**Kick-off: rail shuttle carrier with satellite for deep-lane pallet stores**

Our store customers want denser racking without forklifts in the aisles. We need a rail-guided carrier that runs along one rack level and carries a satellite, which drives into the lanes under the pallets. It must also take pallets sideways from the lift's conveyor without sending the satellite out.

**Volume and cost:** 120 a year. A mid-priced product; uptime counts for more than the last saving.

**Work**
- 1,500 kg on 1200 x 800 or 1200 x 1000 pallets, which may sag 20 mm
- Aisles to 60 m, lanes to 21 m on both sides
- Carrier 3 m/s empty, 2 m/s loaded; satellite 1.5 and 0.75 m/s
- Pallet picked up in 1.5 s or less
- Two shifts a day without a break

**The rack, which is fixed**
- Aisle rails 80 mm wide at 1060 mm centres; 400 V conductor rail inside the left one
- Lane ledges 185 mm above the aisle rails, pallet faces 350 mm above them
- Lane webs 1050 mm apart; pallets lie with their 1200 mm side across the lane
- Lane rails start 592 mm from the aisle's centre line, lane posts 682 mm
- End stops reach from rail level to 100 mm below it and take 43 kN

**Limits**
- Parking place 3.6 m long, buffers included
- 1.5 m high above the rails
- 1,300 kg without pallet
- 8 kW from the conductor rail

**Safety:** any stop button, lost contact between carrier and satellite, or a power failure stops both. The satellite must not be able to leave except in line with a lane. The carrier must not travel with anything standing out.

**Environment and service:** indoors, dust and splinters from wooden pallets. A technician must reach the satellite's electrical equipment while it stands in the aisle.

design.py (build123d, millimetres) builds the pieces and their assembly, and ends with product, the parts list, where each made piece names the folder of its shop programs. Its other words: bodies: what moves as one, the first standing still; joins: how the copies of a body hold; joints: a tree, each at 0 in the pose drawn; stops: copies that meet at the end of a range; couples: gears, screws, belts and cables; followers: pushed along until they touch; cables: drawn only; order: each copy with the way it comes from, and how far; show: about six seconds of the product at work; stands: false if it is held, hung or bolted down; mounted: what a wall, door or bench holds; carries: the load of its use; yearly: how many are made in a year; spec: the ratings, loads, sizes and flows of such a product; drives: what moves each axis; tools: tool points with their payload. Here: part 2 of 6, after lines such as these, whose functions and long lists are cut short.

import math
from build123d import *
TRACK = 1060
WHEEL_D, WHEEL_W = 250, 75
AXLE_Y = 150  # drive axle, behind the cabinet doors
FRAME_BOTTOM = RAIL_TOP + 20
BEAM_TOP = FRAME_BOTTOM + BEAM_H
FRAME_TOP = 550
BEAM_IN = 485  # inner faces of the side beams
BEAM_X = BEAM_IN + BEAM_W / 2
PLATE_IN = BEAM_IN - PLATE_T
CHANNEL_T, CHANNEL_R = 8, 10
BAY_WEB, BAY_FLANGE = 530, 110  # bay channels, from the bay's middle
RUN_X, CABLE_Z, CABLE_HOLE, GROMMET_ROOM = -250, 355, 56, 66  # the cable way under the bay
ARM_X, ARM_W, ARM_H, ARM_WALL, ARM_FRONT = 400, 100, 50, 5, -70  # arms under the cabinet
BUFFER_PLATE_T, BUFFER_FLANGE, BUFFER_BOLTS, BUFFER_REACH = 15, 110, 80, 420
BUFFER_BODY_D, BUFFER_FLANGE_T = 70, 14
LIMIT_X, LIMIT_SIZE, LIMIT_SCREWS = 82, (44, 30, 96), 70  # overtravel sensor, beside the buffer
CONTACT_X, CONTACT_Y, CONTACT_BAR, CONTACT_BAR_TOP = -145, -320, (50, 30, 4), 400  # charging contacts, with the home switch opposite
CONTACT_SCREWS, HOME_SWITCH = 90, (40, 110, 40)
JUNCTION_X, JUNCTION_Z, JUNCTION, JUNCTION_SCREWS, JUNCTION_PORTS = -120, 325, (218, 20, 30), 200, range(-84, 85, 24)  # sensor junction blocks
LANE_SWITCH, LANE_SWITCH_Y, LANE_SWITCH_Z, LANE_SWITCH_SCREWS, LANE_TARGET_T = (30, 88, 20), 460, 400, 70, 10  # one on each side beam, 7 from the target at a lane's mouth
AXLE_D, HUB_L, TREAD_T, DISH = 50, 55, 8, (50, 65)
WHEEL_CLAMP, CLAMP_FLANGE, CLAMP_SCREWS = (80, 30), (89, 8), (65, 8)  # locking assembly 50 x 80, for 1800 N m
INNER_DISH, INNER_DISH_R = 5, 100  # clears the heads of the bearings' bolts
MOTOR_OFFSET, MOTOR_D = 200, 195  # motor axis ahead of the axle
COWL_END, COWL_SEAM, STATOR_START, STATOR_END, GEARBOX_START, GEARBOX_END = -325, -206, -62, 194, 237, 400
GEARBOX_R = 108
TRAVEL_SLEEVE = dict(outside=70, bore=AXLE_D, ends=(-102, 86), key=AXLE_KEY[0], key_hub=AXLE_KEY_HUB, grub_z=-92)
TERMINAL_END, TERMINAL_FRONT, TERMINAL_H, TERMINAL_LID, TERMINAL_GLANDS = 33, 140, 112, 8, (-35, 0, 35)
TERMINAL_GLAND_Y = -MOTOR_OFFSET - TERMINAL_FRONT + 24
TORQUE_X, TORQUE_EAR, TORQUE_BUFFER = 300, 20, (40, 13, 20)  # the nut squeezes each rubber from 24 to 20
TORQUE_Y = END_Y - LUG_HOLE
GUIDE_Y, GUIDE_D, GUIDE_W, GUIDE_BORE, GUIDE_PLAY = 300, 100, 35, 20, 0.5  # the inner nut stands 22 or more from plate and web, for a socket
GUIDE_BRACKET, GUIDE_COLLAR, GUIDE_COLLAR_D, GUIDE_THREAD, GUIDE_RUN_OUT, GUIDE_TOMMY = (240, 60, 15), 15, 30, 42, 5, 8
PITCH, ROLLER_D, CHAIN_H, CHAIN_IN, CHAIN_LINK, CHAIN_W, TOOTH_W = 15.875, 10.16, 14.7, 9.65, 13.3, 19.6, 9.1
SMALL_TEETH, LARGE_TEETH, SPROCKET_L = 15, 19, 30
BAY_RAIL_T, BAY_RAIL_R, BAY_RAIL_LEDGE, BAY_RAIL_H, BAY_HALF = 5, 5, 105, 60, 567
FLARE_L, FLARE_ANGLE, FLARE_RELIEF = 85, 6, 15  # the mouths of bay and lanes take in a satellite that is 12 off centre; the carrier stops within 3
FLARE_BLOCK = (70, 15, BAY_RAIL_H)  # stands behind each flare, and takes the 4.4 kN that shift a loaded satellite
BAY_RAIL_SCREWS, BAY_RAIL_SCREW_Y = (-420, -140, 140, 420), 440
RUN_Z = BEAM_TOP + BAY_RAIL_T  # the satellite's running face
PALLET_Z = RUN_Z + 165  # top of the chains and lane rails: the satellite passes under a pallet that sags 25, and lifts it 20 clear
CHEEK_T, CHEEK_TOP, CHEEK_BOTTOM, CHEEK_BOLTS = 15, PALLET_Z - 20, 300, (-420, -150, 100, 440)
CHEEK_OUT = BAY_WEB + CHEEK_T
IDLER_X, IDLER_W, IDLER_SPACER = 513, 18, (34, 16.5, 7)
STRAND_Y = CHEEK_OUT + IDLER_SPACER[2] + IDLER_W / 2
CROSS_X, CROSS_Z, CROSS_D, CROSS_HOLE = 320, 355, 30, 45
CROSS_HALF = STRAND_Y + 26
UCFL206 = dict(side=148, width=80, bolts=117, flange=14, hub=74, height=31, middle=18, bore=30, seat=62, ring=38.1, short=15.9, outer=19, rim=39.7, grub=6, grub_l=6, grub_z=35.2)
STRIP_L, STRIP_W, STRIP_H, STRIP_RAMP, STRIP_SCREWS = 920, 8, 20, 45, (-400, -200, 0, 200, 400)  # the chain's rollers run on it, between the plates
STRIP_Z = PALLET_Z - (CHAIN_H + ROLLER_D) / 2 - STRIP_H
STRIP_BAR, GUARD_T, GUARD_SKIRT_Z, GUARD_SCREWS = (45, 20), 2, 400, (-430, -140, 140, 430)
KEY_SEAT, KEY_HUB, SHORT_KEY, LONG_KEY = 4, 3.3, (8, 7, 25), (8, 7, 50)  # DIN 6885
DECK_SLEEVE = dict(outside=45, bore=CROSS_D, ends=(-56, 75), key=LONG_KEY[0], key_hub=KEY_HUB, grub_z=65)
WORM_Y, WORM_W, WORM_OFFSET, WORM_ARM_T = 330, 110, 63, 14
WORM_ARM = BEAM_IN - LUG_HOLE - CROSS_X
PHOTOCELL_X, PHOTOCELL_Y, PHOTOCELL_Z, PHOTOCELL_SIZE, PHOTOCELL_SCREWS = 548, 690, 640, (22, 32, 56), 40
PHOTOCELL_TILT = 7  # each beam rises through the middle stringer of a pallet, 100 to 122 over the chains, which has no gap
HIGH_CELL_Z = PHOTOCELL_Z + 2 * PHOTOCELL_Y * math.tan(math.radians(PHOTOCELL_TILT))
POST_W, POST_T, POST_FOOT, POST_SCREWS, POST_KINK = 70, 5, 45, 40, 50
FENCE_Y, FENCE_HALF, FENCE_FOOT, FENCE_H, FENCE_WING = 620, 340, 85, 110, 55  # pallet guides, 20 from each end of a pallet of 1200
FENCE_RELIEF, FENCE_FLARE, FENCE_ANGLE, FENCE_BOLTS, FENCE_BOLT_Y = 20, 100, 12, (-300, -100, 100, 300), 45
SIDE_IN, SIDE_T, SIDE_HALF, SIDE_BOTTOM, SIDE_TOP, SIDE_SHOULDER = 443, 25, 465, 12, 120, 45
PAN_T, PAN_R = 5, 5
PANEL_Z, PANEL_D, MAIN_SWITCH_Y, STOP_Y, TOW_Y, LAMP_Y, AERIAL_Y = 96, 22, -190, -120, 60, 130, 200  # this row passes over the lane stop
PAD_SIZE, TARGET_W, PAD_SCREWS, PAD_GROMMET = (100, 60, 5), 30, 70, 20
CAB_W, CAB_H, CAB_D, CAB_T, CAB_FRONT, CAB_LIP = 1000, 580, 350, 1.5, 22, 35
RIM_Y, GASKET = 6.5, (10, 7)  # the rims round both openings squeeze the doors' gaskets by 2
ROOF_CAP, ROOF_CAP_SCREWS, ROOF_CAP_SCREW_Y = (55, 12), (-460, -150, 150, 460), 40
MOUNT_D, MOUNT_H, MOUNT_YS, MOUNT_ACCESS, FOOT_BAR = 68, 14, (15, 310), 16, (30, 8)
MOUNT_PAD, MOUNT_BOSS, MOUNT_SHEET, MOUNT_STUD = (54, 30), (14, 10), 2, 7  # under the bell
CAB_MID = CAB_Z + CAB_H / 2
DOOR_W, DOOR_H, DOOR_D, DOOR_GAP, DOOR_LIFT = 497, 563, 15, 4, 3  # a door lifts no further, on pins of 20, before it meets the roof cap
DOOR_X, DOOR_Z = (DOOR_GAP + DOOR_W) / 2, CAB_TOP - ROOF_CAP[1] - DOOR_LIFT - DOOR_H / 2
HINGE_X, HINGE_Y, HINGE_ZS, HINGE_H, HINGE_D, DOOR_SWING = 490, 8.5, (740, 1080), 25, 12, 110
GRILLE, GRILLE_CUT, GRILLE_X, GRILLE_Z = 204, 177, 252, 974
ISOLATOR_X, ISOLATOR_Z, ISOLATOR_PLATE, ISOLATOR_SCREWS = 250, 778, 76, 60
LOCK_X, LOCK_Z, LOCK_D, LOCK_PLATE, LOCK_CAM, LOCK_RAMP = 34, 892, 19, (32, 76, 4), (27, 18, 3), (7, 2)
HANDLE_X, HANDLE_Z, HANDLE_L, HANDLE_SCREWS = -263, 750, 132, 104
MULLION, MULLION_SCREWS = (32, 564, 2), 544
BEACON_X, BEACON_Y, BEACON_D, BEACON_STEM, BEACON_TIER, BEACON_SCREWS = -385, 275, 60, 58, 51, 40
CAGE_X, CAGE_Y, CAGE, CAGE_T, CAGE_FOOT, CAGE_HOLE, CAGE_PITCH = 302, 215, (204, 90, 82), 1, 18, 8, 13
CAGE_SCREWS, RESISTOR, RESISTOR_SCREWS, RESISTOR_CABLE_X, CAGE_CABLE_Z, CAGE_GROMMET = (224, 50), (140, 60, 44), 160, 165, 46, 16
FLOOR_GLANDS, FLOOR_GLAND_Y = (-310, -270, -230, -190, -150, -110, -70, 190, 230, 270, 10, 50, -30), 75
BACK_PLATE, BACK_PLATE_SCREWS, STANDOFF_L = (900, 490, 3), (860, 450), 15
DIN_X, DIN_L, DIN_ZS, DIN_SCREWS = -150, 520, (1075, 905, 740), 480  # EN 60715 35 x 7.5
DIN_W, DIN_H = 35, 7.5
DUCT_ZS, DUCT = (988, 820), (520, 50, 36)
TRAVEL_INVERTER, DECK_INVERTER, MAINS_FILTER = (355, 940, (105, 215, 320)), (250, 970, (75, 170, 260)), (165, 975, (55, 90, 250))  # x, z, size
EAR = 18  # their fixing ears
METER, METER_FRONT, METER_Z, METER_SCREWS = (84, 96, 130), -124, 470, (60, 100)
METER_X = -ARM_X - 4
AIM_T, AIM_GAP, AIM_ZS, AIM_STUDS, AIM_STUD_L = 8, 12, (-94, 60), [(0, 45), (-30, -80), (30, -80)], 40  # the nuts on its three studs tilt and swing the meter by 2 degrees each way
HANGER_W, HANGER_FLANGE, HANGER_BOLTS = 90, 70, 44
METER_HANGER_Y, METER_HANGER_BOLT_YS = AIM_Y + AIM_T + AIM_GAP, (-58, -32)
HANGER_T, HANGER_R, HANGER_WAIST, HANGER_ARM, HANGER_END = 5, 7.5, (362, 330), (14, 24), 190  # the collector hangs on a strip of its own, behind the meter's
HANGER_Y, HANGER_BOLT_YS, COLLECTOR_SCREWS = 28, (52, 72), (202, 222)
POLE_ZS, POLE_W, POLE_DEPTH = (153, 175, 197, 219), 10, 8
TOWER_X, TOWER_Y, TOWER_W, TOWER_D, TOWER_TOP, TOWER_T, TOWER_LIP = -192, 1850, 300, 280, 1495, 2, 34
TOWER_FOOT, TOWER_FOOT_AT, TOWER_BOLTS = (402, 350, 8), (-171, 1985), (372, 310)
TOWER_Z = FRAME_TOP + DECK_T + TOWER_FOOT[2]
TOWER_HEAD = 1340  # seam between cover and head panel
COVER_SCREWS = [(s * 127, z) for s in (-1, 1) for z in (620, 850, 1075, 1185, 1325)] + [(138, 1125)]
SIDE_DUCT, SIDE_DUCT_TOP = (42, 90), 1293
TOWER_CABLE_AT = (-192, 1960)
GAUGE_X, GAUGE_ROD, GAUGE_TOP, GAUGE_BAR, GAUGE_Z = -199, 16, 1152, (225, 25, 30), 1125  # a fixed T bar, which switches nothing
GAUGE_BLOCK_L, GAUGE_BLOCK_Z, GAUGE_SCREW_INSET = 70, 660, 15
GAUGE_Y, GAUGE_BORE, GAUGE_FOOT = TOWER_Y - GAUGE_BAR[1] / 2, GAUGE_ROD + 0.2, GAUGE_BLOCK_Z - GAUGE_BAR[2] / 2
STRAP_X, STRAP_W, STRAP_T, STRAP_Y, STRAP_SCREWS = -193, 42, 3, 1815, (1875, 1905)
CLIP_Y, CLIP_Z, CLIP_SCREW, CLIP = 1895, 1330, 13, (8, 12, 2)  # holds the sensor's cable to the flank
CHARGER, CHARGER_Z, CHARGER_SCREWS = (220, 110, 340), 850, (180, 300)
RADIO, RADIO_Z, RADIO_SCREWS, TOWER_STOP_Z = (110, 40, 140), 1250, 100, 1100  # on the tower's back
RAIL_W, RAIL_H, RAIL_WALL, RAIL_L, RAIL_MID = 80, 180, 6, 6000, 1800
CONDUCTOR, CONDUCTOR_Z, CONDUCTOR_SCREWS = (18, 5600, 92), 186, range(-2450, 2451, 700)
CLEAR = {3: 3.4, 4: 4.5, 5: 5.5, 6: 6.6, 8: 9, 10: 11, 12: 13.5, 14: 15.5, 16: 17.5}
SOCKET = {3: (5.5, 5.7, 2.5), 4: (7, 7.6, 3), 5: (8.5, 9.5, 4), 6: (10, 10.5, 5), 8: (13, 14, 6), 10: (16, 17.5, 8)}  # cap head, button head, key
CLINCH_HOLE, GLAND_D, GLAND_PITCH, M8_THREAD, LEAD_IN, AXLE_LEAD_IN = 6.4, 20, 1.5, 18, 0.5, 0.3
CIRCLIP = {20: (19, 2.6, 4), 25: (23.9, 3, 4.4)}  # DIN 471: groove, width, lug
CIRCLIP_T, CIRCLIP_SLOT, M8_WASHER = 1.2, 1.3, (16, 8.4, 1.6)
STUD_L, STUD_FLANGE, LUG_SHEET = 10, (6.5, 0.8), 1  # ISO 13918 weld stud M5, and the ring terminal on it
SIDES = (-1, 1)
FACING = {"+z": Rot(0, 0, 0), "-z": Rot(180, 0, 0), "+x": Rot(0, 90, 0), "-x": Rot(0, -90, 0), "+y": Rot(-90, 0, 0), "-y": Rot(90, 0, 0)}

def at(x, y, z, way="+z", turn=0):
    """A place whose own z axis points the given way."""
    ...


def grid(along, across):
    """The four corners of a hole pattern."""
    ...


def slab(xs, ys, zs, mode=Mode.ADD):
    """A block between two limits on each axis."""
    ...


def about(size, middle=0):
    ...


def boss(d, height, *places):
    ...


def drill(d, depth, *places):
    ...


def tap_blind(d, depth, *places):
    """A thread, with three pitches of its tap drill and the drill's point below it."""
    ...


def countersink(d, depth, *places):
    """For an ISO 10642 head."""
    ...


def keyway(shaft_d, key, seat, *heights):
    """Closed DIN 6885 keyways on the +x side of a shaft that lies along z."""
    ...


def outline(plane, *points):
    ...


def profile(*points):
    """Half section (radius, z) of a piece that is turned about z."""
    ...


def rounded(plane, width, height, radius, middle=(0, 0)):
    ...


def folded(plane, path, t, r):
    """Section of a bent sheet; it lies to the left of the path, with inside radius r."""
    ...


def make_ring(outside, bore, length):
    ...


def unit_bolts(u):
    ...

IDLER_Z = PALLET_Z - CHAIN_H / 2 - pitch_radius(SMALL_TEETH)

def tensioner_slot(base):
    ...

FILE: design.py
def make_wheel_core():
    """From its inner face; the outer face is dished for the screws of its clamp, whose seat is 80 H8."""
    rim, bore = WHEEL_D / 2 - TREAD_T, WHEEL_CLAMP[0] / 2
    with BuildPart() as core:
        revolve(profile((bore + 1, INNER_DISH), (INNER_DISH_R - INNER_DISH, INNER_DISH), (INNER_DISH_R, 0), (rim, 0), (rim, WHEEL_W), (DISH[1], WHEEL_W), (DISH[0], HUB_L),
                        (bore + LEAD_IN, HUB_L), (bore, HUB_L - LEAD_IN), (bore, INNER_DISH + 1)), Axis.Z)
    return core.part


def make_tread(d, t, width):
    with BuildPart() as tread:
        revolve(profile((d / 2 - t, 0), (d / 2 - t / 4, 0), (d / 2, t / 4), (d / 2, width - t / 4), (d / 2 - t / 4, width), (d / 2 - t, width)), Axis.Z)
    return tread.part


def make_wheel_tread():
    return make_tread(WHEEL_D, TREAD_T, WHEEL_W)


def make_wheel_clamp():
    """Self-centring locking assembly, from the face of its flange that lies on the hub. Its screws draw two slit taper rings together, which grip axle and hub; they are drawn as one"""
    (outside, length), (flange, flange_t), (pitch_circle, screws) = WHEEL_CLAMP, CLAMP_FLANGE, CLAMP_SCREWS
    head, _, key = SOCKET[8]
    with BuildPart() as clamp:
        revolve(profile((AXLE_D / 2, -length), (outside / 2, -length), (outside / 2, 0), (flange / 2, 0), (flange / 2, flange_t), (AXLE_D / 2, flange_t)), Axis.Z)
        with BuildSketch(Plane.XY.offset(flange_t)):
            with PolarLocations(pitch_circle / 2, screws, 180 / screws):
                Circle(head / 2)
                RegularPolygon(key / 2, 6, major_radius=False, mode=Mode.SUBTRACT)
        extrude(amount=8)
        slab((0, flange), about(2), (-length, flange_t), Mode.SUBTRACT)
    return clamp.part


def make_travel_gearmotor():
    """Parallel-shaft helical gearmotor with brake and encoder, about the axle."""
    motor, r = Pos(0, -MOTOR_OFFSET, 0) * FACING["+x"], MOTOR_D / 2
    front = -MOTOR_OFFSET - TERMINAL_FRONT
    with BuildPart() as barrel:
        revolve(profile((0, COWL_END), (r, COWL_END), (r, COWL_SEAM - 1), (r - 2, COWL_SEAM), (r, COWL_SEAM + 1), (r, STATOR_START), (r - 16, STATOR_START), (r - 16, STATOR_END),
                        (r, STATOR_END), (r, STATOR_END + 14), (r - 12, STATOR_END + 14), (r - 12, GEARBOX_START - 14), (r + 4, GEARBOX_START - 14), (r + 4, GEARBOX_START), (0, GEARBOX_START)), Axis.Z)
        fillet(barrel.edges().group_by(Axis.Z)[0], 24)
        with BuildSketch(Plane.XY.offset(STATOR_START)):
            with PolarLocations(r - 11, 40):
                Rectangle(18, 4)  # cooling fins
        extrude(amount=STATOR_END - STATOR_START - 10)
        with BuildSketch(Plane.XY.offset(COWL_END)):
            with GridLocations(16, 0, 7, 1):
                Rectangle(8, 90)  # air inlet
        extrude(amount=4, mode=Mode.SUBTRACT)
    with BuildPart() as case:
        ahead = -MOTOR_OFFSET - GEARBOX_R
        extrude(outline(Plane.YZ.offset(GEARBOX_START), (ahead, -50), (ahead + 55, -GEARBOX_R), (GEARBOX_R - 45, -GEARBOX_R), (GEARBOX_R, -60), (GEARBOX_R, 60),
                        (GEARBOX_R - 45, GEARBOX_R), (ahead + 55, GEARBOX_R), (ahead, 50)), GEARBOX_END - GEARBOX_START, dir=(1, 0, 0))
        fillet(case.edges().filter_by(Axis.X), 25)
        chamfer(case.faces().sort_by(Axis.X)[-1].edges(), 6)
        with Locations(motor):
            add(barrel.part)
        slab((STATOR_START, STATOR_END - 10), about(110, -MOTOR_OFFSET), (60, r - 3))  # flat top with the rating plate
        box_w, box_x = TERMINAL_END - STATOR_START, (STATOR_START + TERMINAL_END) / 2
        for start, length, inset in ((0, TERMINAL_LID, 0), (TERMINAL_LID, 1.5, 3), (TERMINAL_LID + 1.5, 65, 0)):  # terminal box: lid, gasket, body
            extrude(rounded(Plane.XZ.offset(-front - start), box_w - inset, TERMINAL_H - inset, 8, (box_x, 0)), -length)
        lid_screws = [at(box_x + x, front, z, "-y") for x, z in grid(box_w - 18, TERMINAL_H - 18)]
        drill(11, 4, *lid_screws)
        boss(8.5, 3.5, *[screw * Pos(0, 0, -4) for screw in lid_screws])
        drill(GLAND_D, 12, *[at(TERMINAL_END, TERMINAL_GLAND_Y, z, "+x") for z in TERMINAL_GLANDS])
        with Locations(Pos(-140, -MOTOR_OFFSET, 0) * Rot(65, 0, 0) * Pos(0, 0, r)):  # pad of the brake's hand release
            Box(62, 30, 12)
            Cylinder(9, 26)
        boss(20, 44, at(COWL_END + 50, -MOTOR_OFFSET - r - 6, -22, "+x"))  # encoder plug
        with Locations(at(140, -MOTOR_OFFSET, r + 12, "-y")):  # lifting eye
            Torus(14, 4)
        extrude(rounded(Plane.XY, 56, 90, 20, (TORQUE_X, TORQUE_Y - AXLE_Y - 20)), TORQUE_EAR / 2, both=True)
        drill(14, TORQUE_EAR, at(TORQUE_X, TORQUE_Y - AXLE_Y, TORQUE_EAR / 2))
        drill(TRAVEL_SLEEVE["outside"] + 0.1, GEARBOX_END - GEARBOX_START, at(GEARBOX_END, 0, 0, "+x"))
    return case.part


def sleeve_grub(s, radius):
    return Rot(0, 0, 90) * at(radius, 0, s["grub_z"], "+x")


def make_output_sleeve(s):
    """Hollow output shaft of a gearmotor, from the gearbox's middle; a grub screw locates it on the shaft."""
    low, high = s["ends"]
    with BuildPart() as sleeve:
        boss(s["outside"], high - low, Pos(0, 0, low))
        drill(s["bore"], high - low, Pos(0, 0, high))
        slab((0, s["bore"] / 2 + s["key_hub"]), about(s["key"]), (low, high), Mode.SUBTRACT)
        drill(8, s["outside"] / 3, sleeve_grub(s, s["outside"] / 2))
    return sleeve.part


def make_guide_pin():
    """From the roller's upper face: seat and circlip groove below, collar and M16 thread above."""
    seat, groove, end, top = GUIDE_BORE / 2, CIRCLIP[GUIDE_BORE][0] / 2, -GUIDE_W - 5, GUIDE_COLLAR + GUIDE_THREAD
    with BuildPart() as pin:
        revolve(profile((0, end), (seat - 1, end), (seat, end + 1), (seat, -GUIDE_W - CIRCLIP_SLOT), (groove, -GUIDE_W - CIRCLIP_SLOT), (groove, -GUIDE_W), (seat, -GUIDE_W), (seat, 0),
                        (GUIDE_COLLAR_D / 2, 0), (GUIDE_COLLAR_D / 2, GUIDE_COLLAR), (8, GUIDE_COLLAR), (8, top - 1.5), (6.5, top), (0, top)), Axis.Z)
        drill(GUIDE_TOMMY, GUIDE_COLLAR_D, at(GUIDE_COLLAR_D / 2, 0, GUIDE_COLLAR / 2, "+x"))  # a bar holds it while its nut is tightened
    return pin.part


def make_guide_roller():
    with BuildPart() as roller:
        boss(GUIDE_D, GUIDE_W - 2, Pos(0, 0, 1))
        chamfer(roller.edges().filter_by(GeomType.CIRCLE), 2)
        drill(32.1, GUIDE_W, Pos(0, 0, GUIDE_W))
    return roller.part


def make_buffer():
    """Hydraulic buffer, from the back of its flange; the rod points along z."""
    with BuildPart() as buffer:
        extrude(rounded(Plane.XY, BUFFER_FLANGE, BUFFER_FLANGE, 8), BUFFER_FLANGE_T)
        revolve(profile((0, -BUFFER_REACH - 20), (BUFFER_BODY_D / 2, -BUFFER_REACH - 20), (BUFFER_BODY_D / 2, 34), (30, 40), (0, 40)), Axis.Z)
        drill(CLEAR[10], BUFFER_FLANGE_T, *[at(x, y, BUFFER_FLANGE_T) for x, y in grid(BUFFER_BOLTS, BUFFER_BOLTS)])
        drill(30, 40, Pos(0, 0, 40))
    return buffer.part


def make_buffer_rod():
    with BuildPart() as rod:
        revolve(profile((0, 0), (15, 0), (15, BUFFER_REACH - 25), (19, BUFFER_REACH - 25), (19, BUFFER_REACH - 4), (15, BUFFER_REACH), (0, BUFFER_REACH)), Axis.Z)
    return rod.part


def make_limit_sensor():
    """From the middle of its back."""
    width, depth, height = LIMIT_SIZE
    with BuildPart() as sensor:
        extrude(rounded(Plane.XZ, width, height, 4), depth)
        slab(about(width - 10), (-depth, 1 - depth), (-height / 2 + 4, -height / 2 + 8), Mode.SUBTRACT)
        boss(14, 14, at(width / 2, -depth / 2, -20, "+x"))  # M12 plug
        drill(CLEAR[5], depth, *[at(0, -depth, s * LIMIT_SCREWS / 2, "-y") for s in SIDES])
    return sensor.part


def make_junction_block():
    """From the middle of its back, with a keyed M12 plug in each port."""
    length, depth, height = JUNCTION
    with BuildPart() as block:
        extrude(rounded(Plane.XZ, length, height, 5), -depth)
        boss(15, depth, *[at(x, depth, 0, "+y") for x in JUNCTION_PORTS])
        drill(CLEAR[5], depth, *[at(s * JUNCTION_SCREWS / 2, depth, 0, "+y") for s in SIDES])
    return block.part


def make_lane_target(t=LANE_TARGET_T):
    """From the middle of its back."""
    with BuildPart() as target:
        extrude(rounded(Plane.XY, *LANE_SWITCH[:2], 5), t)
        screws = [at(0, s * LANE_SWITCH_SCREWS / 2, t) for s in SIDES]
        drill(CLEAR[5], t, *screws)
        drill(11, t / 2, *screws)
    return target.part


def make_lane_switch():
    """Closes both its channels while a lane's coded target stands within 10 of its middle."""
    _, length, t = LANE_SWITCH
    with BuildPart() as switch:
        add(make_lane_target(t))
        boss(14, 14, at(0, -length / 2, t / 2, "-y"))  # M12 plug
    return switch.part


def make_meter_hanger():
    """Carries the distance meter and nothing else; from the top of its front face, under the arm's middle."""
    middle = METER_Z - FRAME_TOP
    with BuildPart() as hanger:
        extrude(folded(Plane.YZ, [(CHANNEL_T, middle + AIM_ZS[0]), (CHANNEL_T, 0), (CHANNEL_T - HANGER_FLANGE, 0)], CHANNEL_T, CHANNEL_R), HANGER_W / 2, both=True)
        drill(CLEAR[6], CHANNEL_T, *[at(s * HANGER_BOLTS / 2, y - METER_HANGER_Y, 0) for s in SIDES for y in METER_HANGER_BOLT_YS])
        drill(CLEAR[6], CHANNEL_T, *[at(METER_X + ARM_X + x, 0, middle + z, "-y") for x, z in AIM_STUDS])
    return hanger.part


def make_aim_plate():
    """From the middle of the meter's back. Its three studs stand in the hanger, each locked between two nuts."""
    low, high = AIM_ZS
    with BuildPart() as plate:
        extrude(rounded(Plane.XZ, METER[0], high - low, 6, (0, (low + high) / 2)), -AIM_T)
        drill(CLEAR[5], AIM_T, *[at(x, 0, z, "-y") for x, z in grid(*METER_SCREWS)])
        drill(6, AIM_T, *[at(x, 0, z, "-y") for x, z in AIM_STUDS])
    return plate.part


def make_collector_hanger():
    """From the top of its front face, under the arm's middle."""
    waist, neck = (z - FRAME_TOP for z in HANGER_WAIST)
    arm_x, arm_w = HANGER_ARM
    end, half, flange = HANGER_END - FRAME_TOP, HANGER_W / 2, HANGER_BOLT_YS[1] + 12 - HANGER_Y
    with BuildPart() as hanger:
        extrude(folded(Plane.YZ, [(flange, 0), (0, 0), (0, end)], HANGER_T, HANGER_R), half, both=True)
        extrude(outline(Plane.XZ, (-half, 0), (-half, waist), (arm_x - arm_w / 2, neck), (arm_x - arm_w / 2, end), (arm_x + arm_w / 2, end), (arm_x + arm_w / 2, neck), (half, waist), (half, 0)),
                flange, both=True, mode=Mode.INTERSECT)
        drill(CLEAR[5], HANGER_T, *[at(s * HANGER_BOLTS / 2, y - HANGER_Y, 0) for s in SIDES for y in HANGER_BOLT_YS])
        drill(CLEAR[5], HANGER_T, *[at(arm_x, 0, z - FRAME_TOP, "-y") for z in COLLECTOR_SCREWS])
    return hanger.part


METER_WINDOW, METER_WINDOW_Z = (78, 92), -15


def make_distance_meter():
    """From the middle of its back."""
    width, depth, height = METER
    with BuildPart() as meter:
        extrude(rounded(Plane.XZ, width, height, 6), depth)
        slab(about(width), (-depth, 30 - depth), (height / 2 - 28, height / 2), Mode.SUBTRACT)
        boss(14, 20, *[at(x, 15 - depth, height / 2 - 28) for x in (-22, 0, 22)])  # M12 plugs
        extrude(rounded(Plane.XZ.offset(depth), *METER_WINDOW, 4, (0, METER_WINDOW_Z)), -3, mode=Mode.SUBTRACT)
        drill(5, 10, *[at(x, 0, z, "+y") for x, z in grid(*METER_SCREWS)])
    return meter.part


def make_meter_window():
    with BuildPart() as window:
        extrude(rounded(Plane.XZ, *METER_WINDOW, 4), -3)
        drill(30, 1, *[at(8, 0, s * 19, "-y") for s in SIDES])  # sender and receiver
    return window.part


COLLECTOR_X = -ARM_X + HANGER_ARM[0]
POLE_FLOOR = -(TRACK - RAIL_W) / 2 + CONDUCTOR[0] - POLE_DEPTH


def make_collector():
    """Four poles with doubled shoes, from the hanger's back, level with the middle of the conductor rail."""
    reach = POLE_FLOOR - COLLECTOR_X
    with BuildPart() as collector:
        slab((-22, 14), (0, 110), about(CONDUCTOR[2]))
        for z in POLE_ZS:
            for y in (22, 88):
                slab((reach + 16, 0), about(12, y), about(10, z - CONDUCTOR_Z))
                slab((reach, reach + 18), about(44, y), about(POLE_W - 3, z - CONDUCTOR_Z))
        drill(5, 14, *[at(0, 0, z - CONDUCTOR_Z, "-y") for z in COLLECTOR_SCREWS])
    return collector.part


# ======== Deck conveyor


def make_chain_cheek():
    """Level with the rack's floor, about its own thickness."""
    over_rail = BEAM_TOP + BAY_RAIL_H + 5
    with BuildPart() as cheek:
        with BuildSketch(Plane.XZ) as face:
            with BuildLine():
                half = [(BEAM_IN - 5, CHEEK_BOTTOM), (BEAM_IN - 5, over_rail), (BAY_HALF, over_rail), (BAY_HALF, CHEEK_TOP)]
                Polyline(*half, *[(-x, z) for x, z in half[::-1]], close=True)
            make_face()
            fillet(face.vertices(), 6)
        extrude(amount=CHEEK_T / 2, both=True)
        face_y = -CHEEK_T / 2
        drill(16, CHEEK_T, *[at(s * IDLER_X, face_y, IDLER_Z, "-y") for s in SIDES])
        drill(CROSS_HOLE, CHEEK_T, at(CROSS_X, face_y, CROSS_Z, "-y"))
        drill(14, CHEEK_T, *[at(CROSS_X + x, face_y, CROSS_Z, "-y") for x, _ in unit_bolts(UCFL206)])
        drill(10, CHEEK_T, *[at(x, face_y, CROSS_Z, "-y") for x in CHEEK_BOLTS])
        drill(GROMMET_ROOM, CHEEK_T, at(RUN_X, face_y, CABLE_Z, "-y"))
        extrude(tensioner_slot(0), CHEEK_T, both=True, mode=Mode.SUBTRACT)
    return cheek.part


def flared_rail(upper, radius, half):
    """A satellite rail from its outer corner, with the ledge toward +y; upper is the path of its section down to that corner. Both ends of the web are flared."""
    root = half - FLARE_L
    tip = Vector(root, 0) + Vector(FLARE_L, 0).rotate(Axis.Z, -FLARE_ANGLE)
    with BuildPart() as rail:
        extrude(folded(Plane.YZ, [*upper, (0, 0), (BAY_RAIL_LEDGE, 0)], BAY_RAIL_T, radius), root - FLARE_RELIEF, both=True)
        slab(about(2 * half), (radius + BAY_RAIL_T, BAY_RAIL_LEDGE), (0, BAY_RAIL_T))
        extrude(folded(Plane.XY.offset(BAY_RAIL_H), [(-tip.X, tip.Y), (-root, 0), (root, 0), (tip.X, tip.Y)], BAY_RAIL_T, radius), FLARE_RELIEF - BAY_RAIL_H)
    return rail.part


def make_bay_rail():
    with BuildPart() as rail:
        add(flared_rail([(0, BAY_RAIL_H)], BAY_RAIL_R, BAY_HALF))
        countersink(5, BAY_RAIL_T, *[at(x, BAY_WEB - BAY_RAIL_SCREW_Y, BAY_RAIL_T) for x in BAY_RAIL_SCREWS])
    return rail.part


def flare_block_at(half, side):
    """Behind the middle of a flare, from the outer corner of its rail."""
    return Pos(side * (half - FLARE_L), 0, 0) * Rot(0, 0, -side * FLARE_ANGLE) * Pos(side * FLARE_L / 2, 0, 0)


def make_flare_block():
    """From the foot of the face that the flare lies on."""
    length, t, height = FLARE_BLOCK
    with BuildPart() as block:
        slab(about(length), (-t, 0), (0, height))
    return block.part


def make_strip_bar():
    """From the top edge that is welded to the cheek."""
    width, height = STRIP_BAR
    with BuildPart() as bar:
        slab(about(STRIP_L), (-width, 0), (-height, 0))
        drill(CLEAR[4], height, *[at(x, CHEEK_OUT - STRAND_Y, 0) for x in STRIP_SCREWS])
        tap_blind(5, 12, *[at(x, -width, -height / 2, "-y") for x in GUARD_SCREWS])
    return bar.part


def make_wear_strip():
    """A steel rail with a ramp at each end; from the middle of its underside."""
    foot, top = STRIP_L / 2, STRIP_L / 2 - STRIP_H / math.tan(math.radians(STRIP_RAMP))
    with BuildPart() as strip:
        extrude(outline(Plane.XZ, (-foot, 0), (foot, 0), (top, STRIP_H), (-top, STRIP_H)), STRIP_W / 2, both=True)
        tap_blind(4, 12, *[at(x, 0, 0, "-z") for x in STRIP_SCREWS])
    return strip.part


def make_pallet_guide():
    """Keeps the pallet on both chains in a buffer stop; from the foot of the face that looks into the bay."""
    root = FENCE_HALF + FENCE_RELIEF
    tip = Vector(root, 0) + Vector(FENCE_FLARE, 0).rotate(Axis.Z, -FENCE_ANGLE)
    with BuildPart() as guide:
        extrude(folded(Plane.YZ, [(-FENCE_FOOT, 0), (0, 0), (0, FENCE_H)], CHANNEL_T, CHANNEL_R), FENCE_HALF, both=True)
        extrude(folded(Plane.XY.offset(FENCE_H), [(tip.X, tip.Y), (root, 0), (-root, 0), (-tip.X, tip.Y)], CHANNEL_T, CHANNEL_R), FENCE_WING, dir=(0, 0, -1))
        drill(CLEAR[10], CHANNEL_T, *[at(x, -FENCE_BOLT_Y, CHANNEL_T) for x in FENCE_BOLTS])
    return guide.part


GUARD_SCREW_Z = STRIP_Z - STRIP_BAR[1] / 2


def make_chain_guard():
    """Level with the rack's floor, about its own thickness."""
    top, hem, low, skirt = PALLET_Z - 10, RUN_Z + 5, FRAME_BOTTOM + 10, PLATE_IN - 5
    with BuildPart() as guard:
        with BuildSketch(Plane.XZ) as face:
            with BuildLine():
                Polyline((-BAY_HALF, hem), (-skirt, hem), (-skirt, GUARD_SKIRT_Z), (0, GUARD_SKIRT_Z), (0, low), (skirt, low), (skirt, hem), (BAY_HALF, hem), (BAY_HALF, top), (-BAY_HALF, top), close=True)
            make_face()
            fillet(face.vertices(), 8)
        extrude(amount=GUARD_T / 2, both=True)
        drill(CLEAR[5], GUARD_T, *[at(x, -GUARD_T / 2, GUARD_SCREW_Z, "-y") for x in GUARD_SCREWS])
    return guard.part


CROSS_KEY_Y = STRAND_Y + SPROCKET_L / 2 - TOOTH_W / 2


def make_cross_shaft():
    with BuildPart() as shaft:
        Cylinder(CROSS_D / 2, 2 * CROSS_HALF)
        chamfer(shaft.edges().filter_by(GeomType.CIRCLE), LEAD_IN)
        extrude(keyway(CROSS_D, SHORT_KEY, KEY_SEAT, -CROSS_KEY_Y, CROSS_KEY_Y), SHORT_KEY[1], mode=Mode.SUBTRACT)
        extrude(keyway(CROSS_D, LONG_KEY, KEY_SEAT, WORM_Y), LONG_KEY[1], mode=Mode.SUBTRACT)
    return shaft.part


def make_idler_spacer():
    return make_ring(*IDLER_SPACER)


def make_deck_gearmotor():
    """Worm gearmotor with brake and torque arm, about its hollow shaft."""
    with BuildPart() as case:
        extrude(rounded(Plane.XZ, 144, 174, 20, (0, -15)), WORM_W / 2 - 4, both=True)
        boss(96, WORM_W, at(0, WORM_W / 2, 0, "-y"))
        boss(160, 24, at(-72, 0, -WORM_OFFSET, "-x"))  # motor flange
        boss(140, 200, at(-96, 0, -WORM_OFFSET, "-x"))
        with BuildSketch(Plane.YZ.offset(-96)):
            with Locations((0, -WORM_OFFSET)):
                with PolarLocations(72, 24):
                    Rectangle(12, 4)  # cooling fins
        extrude(amount=-200)
        boss(158, 110, at(-296, 0, -WORM_OFFSET, "-x"))  # cowl over brake and fan
        slab((-210, -110), (-118, -60), about(96, -WORM_OFFSET))  # terminal box
        with BuildSketch(Plane.XZ.offset(WORM_W / 2 - WORM_ARM_T)):
            with Locations((WORM_ARM / 2, 0)):
                SlotCenterToCenter(WORM_ARM, 44)
        extrude(amount=WORM_ARM_T)
        drill(CLEAR[12], WORM_ARM_T, at(WORM_ARM, -WORM_W / 2, 0, "-y"))
        drill(DECK_SLEEVE["outside"] + 0.1, WORM_W, at(0, -WORM_W / 2, 0, "-y"))
    return case.part


def cell_on_post(z, tilt):
    """From the foot of a post to the back of its photocell, which looks up by tilt."""
    return Pos(0, 0, z - BEAM_TOP - POST_KINK * math.cos(math.radians(tilt))) * Rot(tilt, 0, 0) * Pos(0, 0, POST_KINK)


LOW_CELL, HIGH_CELL = cell_on_post(PHOTOCELL_Z, PHOTOCELL_TILT), cell_on_post(HIGH_CELL_Z, -PHOTOCELL_TILT)

def make_post(cell):
    """From the foot of the face that looks into the bay;"""
    kink, top = ((cell * Pos(0, 0, z)).position for z in (-POST_KINK, 35))
    with BuildPart() as post:
        extrude(folded(Plane.YZ, [(-POST_FOOT, 0), (0, 0), (kink.Y, kink.Z), (top.Y, top.Z)], POST_T, POST_T), POST_W / 2, both=True)
        drill(CLEAR[6], POST_T, *[at(s * POST_SCREWS / 2, 14 - POST_FOOT, POST_T) for s in SIDES])
        drill(CLEAR[4], POST_T, *[cell * at(x, 0, z, "+y") for x, z in grid(2 * (PHOTOCELL_X - BEAM_X), PHOTOCELL_SCREWS)])
    return post.part


def make_photocell_post():
    return make_post(LOW_CELL)


def make_high_photocell_post():
    return make_post(HIGH_CELL)


def make_photocell():
    """From the middle of its back; it looks along +y."""
    width, depth, height = PHOTOCELL_SIZE
    with BuildPart() as cell:
        extrude(rounded(Plane.XZ, width, height, 3), -depth)
        drill(12, 1, *[at(0, depth, s * 9, "+y") for s in SIDES])
        boss(12, 14, at(0, depth / 2, -height / 2, "-z"))  # M12 plug
        drill(4, 11, *[at(0, 0, s * PHOTOCELL_SCREWS / 2, "-y") for s in SIDES])
    return cell.part


PAD_Z = SIDE_BOTTOM - PAN_T - PAD_SIZE[2]


def make_charging_brushes():
    height = RUN_Z + PAD_Z - CONTACT_BAR_TOP
    with BuildPart() as block:
        slab(about(70), about(CONTACT_SCREWS + 20), (0, height - 14))
        for side in SIDES:
            extrude(outline(Plane.XZ.offset(side * 16), (-30, height - 14), (30, height - 14), (15, height), (-15, height)), 8, both=True)
        drill(6, 14, *[at(0, s * CONTACT_SCREWS / 2, 0, "-z") for s in SIDES])
    return block.part


def make_home_switch():
    """Closes both its channels while the satellite's coded target stands within 15 of its middle."""
    width, length, height = HOME_SWITCH
    with BuildPart() as switch:
        extrude(rounded(Plane.XY, width, length, 5), height)
        chamfer(switch.edges().group_by(Axis.Z)[-1], 3)
        boss(14, 14, at(-width / 2, 0, height / 2, "-x"))  # M12 plug
        drill(6, 14, *[at(0, s * CONTACT_SCREWS / 2, 0, "-z") for s in SIDES])
    return switch.part


# ======== Cabinet

CAB_BEND = 2 * CAB_T  # outside radius of its bends
ROOF_NUTS = ([(BEACON_X + s * BEACON_SCREWS / 2, BEACON_Y) for s in SIDES] + [(CAGE_X + s * RESISTOR_SCREWS / 2, CAGE_Y) for s in SIDES]
             + [(CAGE_X + x, CAGE_Y + y) for x, y in grid(*CAGE_SCREWS)] + [(x, ROOF_CAP_SCREW_Y) for x in ROOF_CAP_SCREWS])
SEAM = 0.5  # between the rims, where they meet
RIM_H = CAB_H - 2 * (CAB_LIP - CAB_T)  # of the upright rims


def make_cabinet_shell():
    """Floor, back and roof, from the floor's middle in the plane of the doors."""
    half = [(RIM_Y, CAB_LIP), (CAB_FRONT, CAB_LIP), (CAB_FRONT, 0), (CAB_D, 0)]
    rim_end = CAB_W / 2 - CAB_LIP - CAB_T - SEAM
    with BuildPart() as shell:
        extrude(folded(Plane.YZ, [*half, *[(y, CAB_H - z) for y, z in half[::-1]]], CAB_T, CAB_T), CAB_W / 2 - CAB_T, both=True)
        for xs in ((-CAB_W, -rim_end), about(MULLION[0] + 2 * SEAM), (rim_end, CAB_W)):  # for the sides' rims and the mullion
            slab(xs, (0, CAB_FRONT + CAB_BEND), about(RIM_H + 2 * SEAM, CAB_H / 2), Mode.SUBTRACT)
        drill(GLAND_D + 0.5, CAB_T, *[at(x, FLOOR_GLAND_Y, CAB_T) for x in FLOOR_GLANDS], at(RESISTOR_CABLE_X, CAGE_Y, CAB_H))
        drill(14, CAB_T, at(BEACON_X, BEACON_Y, CAB_H))
        drill(CLINCH_HOLE, CAB_T, *[at(x, y, CAB_H) for x, y in ROOF_NUTS], *[at(0, CAB_FRONT, CAB_H / 2 + s * MULLION_SCREWS / 2, "-y") for s in SIDES])
        drill(CLEAR[6], CAB_T, *[at(x, CAB_D, CAB_H / 2 + z, "+y") for x, z in grid(*BACK_PLATE_SCREWS)])
    return shell.part


def make_cabinet_side():
    """The right one, from the middle of its outer face's height, in the plane of the doors; turned over, it is the left one."""
    with BuildPart() as side:
        extrude(folded(Plane.XY, [(-CAB_LIP, RIM_Y), (-CAB_LIP, CAB_FRONT), (0, CAB_FRONT), (0, CAB_D)], CAB_T, CAB_T), RIM_H / 2, both=True)
        slab((-CAB_T, 0), (CAB_FRONT + CAB_BEND + CAB_T, CAB_D), about(CAB_H))
    return side.part


def make_cabinet_foot():
    width, t = FOOT_BAR
    with BuildPart() as foot:
        slab(about(width), (0, CAB_D - 10), (-t, 0))
        drill(8, t, *[at(0, y, 0) for y in MOUNT_YS])
    return foot.part


def make_cabinet_mount():
    """The steel bell of an anti-vibration mount, with the stud that goes into the foot; all three parts from the arm's top."""
    r, t, pad = MOUNT_D / 2, MOUNT_SHEET, MOUNT_PAD[0] / 2
    with BuildPart() as bell:
        revolve(profile((0, MOUNT_H - t), (pad, MOUNT_H - t), (r - t, 6), (r - t, 4), (r, 4), (r, 7), (pad + 1, MOUNT_H), (0, MOUNT_H)), Axis.Z)
        boss(8, MOUNT_STUD, Pos(0, 0, MOUNT_H))
    return bell.part


def make_mount_rubber():
    with BuildPart() as rubber:
        boss(MOUNT_PAD[0], MOUNT_H - 2 * MOUNT_SHEET, Pos(0, 0, MOUNT_SHEET))
        drill(MOUNT_PAD[1], MOUNT_H, Pos(0, 0, MOUNT_H))
    return rubber.part


def make_mount_base():
    with BuildPart() as base:
        boss(MOUNT_PAD[0], MOUNT_SHEET, Pos())
        boss(*MOUNT_BOSS, Pos())
        drill(8, MOUNT_BOSS[1], Pos(0, 0, MOUNT_BOSS[1]))
    return base.part


def make_roof_cap():
    """Overhangs the doors, and goes on after them; from the roof's level in the plane of the doors."""
    depth, drop = ROOF_CAP
    with BuildPart() as cap:
        extrude(folded(Plane.YZ, [(CAB_T, -drop), (CAB_T, 0), (depth, 0)], CAB_T, CAB_T), CAB_W / 2, both=True)
        drill(CLEAR[5], CAB_T, *[at(x, ROOF_CAP_SCREW_Y, CAB_T) for x in ROOF_CAP_SCREWS])
    return cap.part


def make_mullion():
    """A channel whose flanges are the rims between the two openings."""
    width, height, t = MULLION
    rim = RIM_Y - CAB_FRONT
    with BuildPart() as mullion:
        extrude(folded(Plane.XY, [(width / 2, rim), (width / 2, 0), (-width / 2, 0), (-width / 2, rim)], t, t), RIM_H / 2, both=True)
        slab(about(width - 5 * t), (-t, 0), about(height))
        drill(CLEAR[5], t, *[at(0, -t, s * MULLION_SCREWS / 2, "-y") for s in SIDES])
    return mullion.part


def make_door(side):
    """From the middle of its face. The left one (-1) has a lip that the right one shuts on."""
    w, h, inset = DOOR_W / 2, DOOR_H / 2, CAB_BEND + 1
    x, z = -side * DOOR_X, -DOOR_Z
    meeting = [(w, DOOR_D)] if side > 0 else [(w, DOOR_D), (w + 14, DOOR_D)]
    with BuildPart() as door:
        extrude(folded(Plane.XY, [(-w, DOOR_D), (-w, 0), (w, 0), *meeting], CAB_T, CAB_T), h - inset, both=True)
        extrude(folded(Plane.YZ, [(DOOR_D, h), (0, h), (0, -h), (DOOR_D, -h)], CAB_T, CAB_T), w - inset, both=True)
        if side < 0:
            for end in SIDES:
                slab((w - inset, w + 20), (DOOR_D - CAB_BEND, DOOR_D + 5), (end * (h - 45), end * h), Mode.SUBTRACT)  # clears the mullion's screws
        for hinge_z in HINGE_ZS:
            slab((side * w, side * (w - inset)), (0, DOOR_D), (z + hinge_z - HINGE_H - 2, z + hinge_z + 2), Mode.SUBTRACT)
        slab(about(GRILLE_CUT, x + side * GRILLE_X), (0, CAB_T), about(GRILLE_CUT, z + GRILLE_Z), Mode.SUBTRACT)
        if side > 0:
            drill(LOCK_D + 0.3, CAB_T, at(x + LOCK_X, 0, z + LOCK_Z, "-y"))
            drill(12, CAB_T, at(x + ISOLATOR_X, 0, z + ISOLATOR_Z, "-y"))
            drill(CLEAR[4], CAB_T, *[at(x + ISOLATOR_X + u, 0, z + ISOLATOR_Z + v, "-y") for u, v in grid(ISOLATOR_SCREWS, ISOLATOR_SCREWS)])
        else:
            drill(CLEAR[5], CAB_T, *[at(x + HANDLE_X, 0, z + HANDLE_Z + s * HANDLE_SCREWS / 2, "-y") for s in SIDES])
    return door.part


RIM_XS = ((MULLION[0] - MULLION[2]) / 2, CAB_W / 2 - CAB_LIP - CAB_T / 2)  # middles of an opening's upright rims


def make_door_gasket():
    """A closed frame on the door's inner face, drawn free."""
    (bead, t), width, height = GASKET, RIM_XS[1] - RIM_XS[0], CAB_H - 2 * CAB_LIP - CAB_T
    with BuildPart() as gasket:
        extrude(rounded(Plane.XZ, width + bead, height + bead, bead / 2), -t)
        slab(about(width - bead), (0, t), about(height - bead), Mode.SUBTRACT)
    return gasket.part


def make_hinge_pin_leaf():
    """Weld-on concealed hinge: the half on the cabinet."""
    with BuildPart() as leaf:
        boss(HINGE_D, HINGE_H, Pos(0, 0, -HINGE_H))
        slab(about(8), (0, CAB_FRONT - HINGE_Y), (-HINGE_H, 0))
        boss(6, HINGE_H - 5, Pos())
    return leaf.part


def make_hinge_door_leaf():
    with BuildPart() as leaf:
        boss(HINGE_D, HINGE_H, Pos())
        slab(about(10), (CAB_T - HINGE_Y, 0), (0, HINGE_H))
        drill(6.1, HINGE_H, Pos(0, 0, HINGE_H))
    return leaf.part


def make_grille():
    """Louvred filter housing that snaps into the door; from the door's face."""
    body = GRILLE_CUT - 0.6
    with BuildPart() as grille:
        extrude(rounded(Plane.XZ, GRILLE, GRILLE, 6), 8)
        chamfer(grille.faces().sort_by(Axis.Y)[0].edges(), 2)
        slab(about(body), (0, 26), about(body))
        for side in SIDES:
            extrude(outline(Plane.XY, (side * body / 2, CAB_T), (side * (body / 2 + 0.9), CAB_T), (side * body / 2, CAB_T + 5)), 20, both=True)  # barbs
        slab(about(body - 5), (-2, 26), about(body - 5), Mode.SUBTRACT)
        with BuildSketch(Plane.XZ):
            with Locations((-23, 4)):
                with GridLocations(0, 11, 1, 15):
                    Rectangle(124, 5)
            with Locations((64, 4)):
                with GridLocations(0, 11, 1, 15):
                    Rectangle(42, 5)
        extrude(amount=8, mode=Mode.SUBTRACT)
    return grille.part


def make_filter_mat():
    with BuildPart() as mat:
        slab(about(GRILLE_CUT - 5.6), (-2, 10), about(GRILLE_CUT - 5.6))
    return mat.part


def make_filter_fan():
    with BuildPart() as fan:
        slab(about(GRILLE_CUT - 5.6), (20, 26), about(GRILLE_CUT - 5.6))
        extrude(rounded(Plane.XZ.offset(-26), 150, 150, 12), -55)
        drill(142, 61, at(0, 20, 0, "-y"))
        boss(56, 45, at(0, 36, 0, "+y"))
        slab(about(146), (76, 81), about(8))
        for k in range(5):
            with Locations(at(0, 55, 0, "+y", 72 * k) * Pos(46, 0, 0) * Rot(35, 0, 0)):
                Box(42, 40, 2)
    return fan.part


def make_isolator_plate():
    with BuildPart() as plate:
        extrude(rounded(Plane.XY, ISOLATOR_PLATE, ISOLATOR_PLATE, 6), 5)
        drill(8.1, 5, Pos(0, 0, 5))
        drill(CLEAR[4], 5, *[at(x, y, 5) for x, y in grid(ISOLATOR_SCREWS, ISOLATOR_SCREWS)])
    return plate.part


def make_isolator_knob():
    with BuildPart() as knob:
        revolve(profile((0, -20), (4, -20), (4, 5), (36, 5), (36, 15), (32, 19), (0, 19)), Axis.Z)
        extrude(rounded(Plane.XY.offset(19), 16, 66, 7), 18, taper=5)
        slab(about(8), (-46, -30), (9, 15))  # padlock tab
    return knob.part


def make_isolator_block():
    """From the face that lies on the door."""
    with BuildPart() as block:
        extrude(rounded(Plane.XY, 72, 72, 4), -6)
        slab(about(54), about(78), (-6, -70))
        drill(8.4, 25, Pos())
        drill(4, 6, *[at(x, y, 0) for x, y in grid(ISOLATOR_SCREWS, ISOLATOR_SCREWS)])
        drill(7, 6, *[at(x, s * 28, -70, "-z") for x in (-17, 0, 17) for s in SIDES])
    return block.part


def make_lock_body():
    with BuildPart() as body:
        extrude(rounded(Plane.XY, *LOCK_PLATE[:2], 5), LOCK_PLATE[2], taper=20)  # escutcheon
        boss(LOCK_D, 18, Pos(0, 0, -18))
        drill(12.1, 18 + LOCK_PLATE[2], Pos(0, 0, LOCK_PLATE[2]))
    return body.part


def make_lock_insert():
    """Double-bit insert, with a square for the cam."""
    with BuildPart() as insert:
        boss(12, CAB_FRONT + 3, Pos(0, 0, -CAB_FRONT))
        slab(about(6), about(6), (-CAB_FRONT - 2.8, -CAB_FRONT))
        slab(about(2), about(9), (0, 3), Mode.SUBTRACT)
        drill(4, 12, at(0, 0, -CAB_FRONT - 2.8, "-z"))
    return insert.part


def make_lock_cam():
    """The ramps on its tongue draw both doors onto their gaskets."""
    (reach, width, t), (ramp, rise) = LOCK_CAM, LOCK_RAMP
    r = width / 2
    with BuildPart() as cam:
        with BuildSketch(Plane.XY.offset(-CAB_FRONT)):
            with Locations(((r - reach) / 2, 0)):
                SlotCenterToCenter(reach - r, width)
            Rectangle(6, 6, mode=Mode.SUBTRACT)
        extrude(amount=-t)
        for side in SIDES:
            extrude(outline(Plane.YZ.offset(-reach), (side * (r - ramp), -CAB_FRONT), (side * r, -CAB_FRONT), (side * r, -CAB_FRONT - rise)), reach - r, dir=(1, 0, 0), mode=Mode.SUBTRACT)
    return cam.part


def make_door_handle():
    with BuildPart() as handle:
        extrude(outline(Plane.YZ, (0, -HANDLE_L / 2), (-26, 16 - HANDLE_L / 2), (-26, HANDLE_L / 2 - 16), (0, HANDLE_L / 2), (0, HANDLE_L / 2 - 26), (-17, HANDLE_L / 2 - 32),
                        (-17, 32 - HANDLE_L / 2), (0, 26 - HANDLE_L / 2)), 11, both=True)
        fillet(handle.edges().filter_by(Axis.X).group_by(Axis.Y)[0], 14)
        drill(5, 11, *[at(0, 0, s * HANDLE_SCREWS / 2, "+y") for s in SIDES])
    return handle.part


def make_beacon_base():
    r, top = BEACON_D / 2, BEACON_STEM + BEACON_TIER
    with BuildPart() as base:
        revolve(profile((5, -5), (6.8, -5), (6.8, 0), (27, 0), (27, 6), (14, 6), (11, 24), (11, BEACON_STEM - 8), (r - 3, BEACON_STEM), (r, top), (5, top)), Axis.Z)  # its spigot lines the hole in the roof
        drill(CLEAR[5], 6, *[at(s * BEACON_SCREWS / 2, 0, 6) for s in SIDES])
    return base.part


def make_beacon_tier():
    with BuildPart() as tier:
        boss(BEACON_D, BEACON_TIER, Pos())
        chamfer(tier.edges().filter_by(GeomType.CIRCLE), 1.5)
    return tier.part


def make_beacon_cap():
    with BuildPart() as cap:
        boss(BEACON_D, 18, Pos())
        fillet(cap.edges().group_by(Axis.Z)[-1], 4)
    return cap.part


def make_resistor_cage():
    """From the roof, under its middle."""
    (length, width, height), inset = CAGE, 2 * CAGE_T + 1
    x, y = length / 2, width / 2
    with BuildPart() as cage:
        extrude(folded(Plane.YZ, [(y, 0), (y, height), (-y, height), (-y, 0)], CAGE_T, CAGE_T), x - inset, both=True)
        extrude(folded(Plane.XZ, [(x + CAGE_FOOT, CAGE_T), (x, CAGE_T), (x, height), (-x, height), (-x, CAGE_T), (-x - CAGE_FOOT, CAGE_T)], CAGE_T, CAGE_T), y - inset, both=True)
        with Locations(at(0, 0, height / 2 - 2, "-y")):
            with GridLocations(CAGE_PITCH, CAGE_PITCH, 15, 5):
                Box(CAGE_HOLE, CAGE_HOLE, width + 2, mode=Mode.SUBTRACT)
        with Locations((0, 0, height)):
            with GridLocations(CAGE_PITCH, CAGE_PITCH, 15, 6):
                Box(CAGE_HOLE, CAGE_HOLE, 4 * CAGE_T, mode=Mode.SUBTRACT)
        drill(CAGE_GROMMET, CAGE_T, at(-x, 0, CAGE_CABLE_Z, "-x"))
        drill(CLEAR[5], CAGE_T, *[at(u, v, CAGE_T) for u, v in grid(*CAGE_SCREWS)])
    return cage.part


def make_braking_resistor():
    length, width, height = RESISTOR
    with BuildPart() as resistor:
        slab(about(length), about(width), (10, 10 + height))
        for side in SIDES:
            slab((side * (length / 2 - 4), side * length / 2), about(40), (0, 10))
            slab((side * length / 2, side * (RESISTOR_SCREWS / 2 + 9)), about(40), (0, 2))
        with BuildSketch(Plane.XY.offset(10 + height)):
            with GridLocations(0, 10, 1, 5):
                Rectangle(length, 5)
        extrude(amount=-6, mode=Mode.SUBTRACT)
        drill(CLEAR[5], 2, *[at(s * RESISTOR_SCREWS / 2, 0, 2) for s in SIDES])
    return resistor.part


# ---- Inside the cabinet


def ear_screws(unit):
    x, z, size = unit
    return [(x, z + s * (size[2] + EAR) / 2) for s in SIDES]


DRIVE_SCREWS = [place for unit in (TRAVEL_INVERTER, DECK_INVERTER, MAINS_FILTER) for place in ear_screws(unit)]
RAIL_SCREWS = [(DIN_X + s * DIN_SCREWS / 2, z) for z in DIN_ZS for s in SIDES]
DUCT_SCREWS = [(DIN_X + s * DIN_SCREWS / 2, z) for z in DUCT_ZS for s in SIDES]
EARTH_AT = (150, 720)
GEAR_SCREWS = [*RAIL_SCREWS, EARTH_AT, *DUCT_SCREWS, *DRIVE_SCREWS]


def make_mounting_plate():
    """From the middle of its front."""
    width, height, t = BACK_PLATE
    with BuildPart() as plate:
        extrude(rounded(Plane.XZ, width, height, 6), -t)
        drill(CLEAR[6], t, *[at(x, 0, z, "-y") for x, z in grid(*BACK_PLATE_SCREWS)])
        drill(CLINCH_HOLE, t, *[at(x, 0, z - CAB_MID, "-y") for x, z in GEAR_SCREWS])
    return plate.part


def make_din_rail():
    half = [(0, 13.5), (-DIN_H + 1, 13.5), (-DIN_H + 1, DIN_W / 2), (-DIN_H, DIN_W / 2), (-DIN_H, 12.5), (-1, 12.5)]
    with BuildPart() as rail:
        extrude(outline(Plane.YZ, *half, *[(y, -z) for y, z in half[::-1]]), DIN_L / 2, both=True)
        drill(CLEAR[5], 1, *[at(s * DIN_SCREWS / 2, -1, 0, "-y") for s in SIDES])
    return rail.part


def make_wiring_duct():
    length, depth, height = DUCT
    with BuildPart() as duct:
        slab(about(length), (-depth, 0), about(height))
        slab(about(length), (-depth, -2), about(height - 4), Mode.SUBTRACT)
        with BuildSketch():
            with Locations((0, -depth / 2 - 6)):
                with GridLocations(20, 0, 25, 1):
                    Rectangle(12, depth - 12)
        extrude(amount=height / 2, both=True, mode=Mode.SUBTRACT)
        drill(CLEAR[5], 2, *[at(s * DIN_SCREWS / 2, -2, 0, "-y") for s in SIDES])
    return duct.part


def make_rail_module(size, ways):
    """A device that snaps onto the EN 60715 rail, from the mounting plate's face."""
    width, depth, height = size
    with BuildPart() as module:
        slab(about(width), (-DIN_H - depth + 14, -DIN_H), about(height))
        slab(about(width), (-DIN_H - depth, -DIN_H), about(height / 2))
        for side in SIDES:
            extrude(outline(Plane.YZ, *[(y - DIN_H, side * (DIN_W / 2 + z)) for y, z in ((0, 0.1), (1, 0.1), (1, -0.6), (4, 0.4), (4, 2), (0, 2))]), min(width / 2, 10), both=True)  # catches
        drill(4, 4, *[at((k + 0.5 - ways / 2) * width / ways, -DIN_H - depth + 14, s * 0.38 * height, "-y") for k in range(ways) for s in SIDES])  # terminal screws
    return module.part


def make_panel_unit(size):
    """An inverter or filter with a fixing ear above and below, from the middle of its back."""
    width, depth, height = size
    with BuildPart() as unit:
        slab(about(width), (-depth, 0), about(height))
        chamfer(unit.faces().sort_by(Axis.Y)[0].edges(), 4)
        slab(about(width - 10), (-2, 0), about(height + 2 * EAR))
        slab(about(width - 24), (-depth, 2 - depth), (height / 2 - 70, height / 2 - 25), Mode.SUBTRACT)
        with BuildSketch(Plane.XY):
            with Locations((0, -depth / 4)):
                with GridLocations(10, 0, int(width / 10) - 2, 1):
                    Rectangle(5, depth / 3)  # heat sink
        extrude(amount=height / 2, both=True, mode=Mode.SUBTRACT)
        drill(CLEAR[5], 2, *[at(0, -2, s * (height + EAR) / 2, "-y") for s in SIDES])
    return unit.part


def make_earth_lug():
    with BuildPart() as lug:
        boss(12, LUG_SHEET, Pos())
        slab((3, 14), about(6), (0, LUG_SHEET))
        boss(6, 12, at(12, 0, 3, "+x"))
        drill(5.3, LUG_SHEET, Pos(0, 0, LUG_SHEET))
    return lug.part


def make_earth_stud():
    """Welded on, and capped while its sheet is painted."""
    with BuildPart() as stud:
        boss(*STUD_FLANGE, Pos())
        boss(5, STUD_L, Pos(0, 0, STUD_FLANGE[1]))
    return stud.part


# ======== Tower

GAUGE_SCREWS = [(GAUGE_X - TOWER_X + s * (length / 2 - GAUGE_SCREW_INSET), z) for length, z in ((GAUGE_BAR[0], GAUGE_Z), (GAUGE_BLOCK_L, GAUGE_BLOCK_Z)) for s in SIDES]
TOWER_H = TOWER_TOP - TOWER_T - TOWER_Z
DUCT_HOLE_Z, DUCT_GROMMET = 700, 20  # the sensor's cable turns in here


def make_tower_foot():
    x, y = TOWER_FOOT_AT
    with BuildPart() as foot:
        extrude(rounded(Plane.XY, *TOWER_FOOT[:2], 10), -TOWER_FOOT[2])
        drill(CLEAR[8], TOWER_FOOT[2], *[at(u, v, 0) for u, v in grid(*TOWER_BOLTS)])
        drill(CABLE_HOLE, TOWER_FOOT[2], at(TOWER_CABLE_AT[0] - x, TOWER_CABLE_AT[1] - y, 0))
    return foot.part


def make_tower_shell():
    """Left side and back, from the foot of the cover's face."""
    w = TOWER_W / 2
    with BuildPart() as shell:
        extrude(folded(Plane.XY, [(w - TOWER_T, TOWER_D), (-w, TOWER_D), (-w, TOWER_T), (TOWER_LIP - w, TOWER_T)], TOWER_T, TOWER_T), TOWER_H, dir=(0, 0, 1))
        drill(CLINCH_HOLE, TOWER_T, *[at(x, TOWER_T, z - TOWER_Z, "-y") for x, z in COVER_SCREWS if x < 0])
        drill(CLEAR[5], TOWER_T, *[at(x, TOWER_D, CHARGER_Z - TOWER_Z + z, "+y") for x, z in grid(*CHARGER_SCREWS)],
              *[at(0, TOWER_D, RADIO_Z - TOWER_Z + s * RADIO_SCREWS / 2, "+y") for s in SIDES])
        drill(20, TOWER_T, at(0, TOWER_D, RADIO_Z - TOWER_Z, "+y"))
        drill(PANEL_D + 0.5, TOWER_T, at(0, TOWER_D, TOWER_STOP_Z - TOWER_Z, "+y"))
    return shell.part


def make_tower_flank():
    """The right side, welded on: a fourth fold would strike the brake's ram."""
    w = TOWER_W / 2
    with BuildPart() as flank:
        extrude(folded(Plane.XY, [(w - TOWER_LIP, TOWER_T), (w, TOWER_T), (w, TOWER_D)], TOWER_T, TOWER_T), TOWER_H, dir=(0, 0, 1))
        drill(CLINCH_HOLE, TOWER_T, *[at(x, TOWER_T, z - TOWER_Z, "-y") for x, z in COVER_SCREWS if x > 0], at(w, CLIP_Y + CLIP_SCREW - TOWER_Y, CLIP_Z - TOWER_Z, "+x"))
        drill(DUCT_GROMMET, TOWER_T, at(w, SIDE_DUCT[1] / 2, DUCT_HOLE_Z - TOWER_Z, "+x"))
    return flank.part


def make_tower_cap():
    with BuildPart() as cap:
        extrude(rounded(Plane.XY, TOWER_W, TOWER_D, 4, (0, TOWER_D / 2)), -TOWER_T)
        drill(CLINCH_HOLE, TOWER_T, *[at(STRAP_X - TOWER_X, y - TOWER_Y, 0) for y in STRAP_SCREWS])
    return cap.part


def make_tower_head():
    """The fixed panel above the cover, with the charger's air outlet; from the middle of its lower edge."""
    with BuildPart() as head:
        slab(about(TOWER_W), (0, TOWER_T), (0, TOWER_TOP - TOWER_T - TOWER_HEAD))
        with BuildSketch(Plane.XZ):
            with Locations((-72, 85)):
                with GridLocations(14, 0, 4, 1):
                    SlotOverall(60, 7, rotation=90)
        extrude(amount=-TOWER_T, mode=Mode.SUBTRACT)
    return head.part


def make_tower_cover():
    """From the foot of its face."""
    with BuildPart() as cover:
        slab(about(TOWER_W), (0, TOWER_T), (6, TOWER_HEAD - 2 - TOWER_Z))
        drill(CLEAR[5], TOWER_T, *[at(x, 0, z - TOWER_Z, "-y") for x, z in COVER_SCREWS + GAUGE_SCREWS])
    return cover.part


def make_side_duct():
    """From its front corner at the tower's foot."""
    width, depth = SIDE_DUCT
    with BuildPart() as duct:
        extrude(folded(Plane.XY, [(0, 6), (width, 6), (width, depth), (0, depth)], TOWER_T, TOWER_T), SIDE_DUCT_TOP - TOWER_Z, dir=(0, 0, 1))
    return duct.part


def make_gauge_rod():
    with BuildPart() as rod:
        boss(GAUGE_ROD, GAUGE_TOP - GAUGE_FOOT, Pos())
    return rod.part


def make_gauge_holder(length):
    """Screwed to the cover from inside; a set screw holds the rod."""
    _, depth, height = GAUGE_BAR
    with BuildPart() as bar:
        Box(length, depth, height)
        drill(GAUGE_BORE, height, at(0, 0, height / 2))
        drill(4, depth / 2, at(0, -depth / 2, 0, "-y"))
        tap_blind(5, 12, *[at(s * (length / 2 - GAUGE_SCREW_INSET), depth / 2, 0, "+y") for s in SIDES])
    return bar.part


def make_gauge_bar():
    return make_gauge_holder(GAUGE_BAR[0])


def make_gauge_block():
    return make_gauge_holder(GAUGE_BLOCK_L)
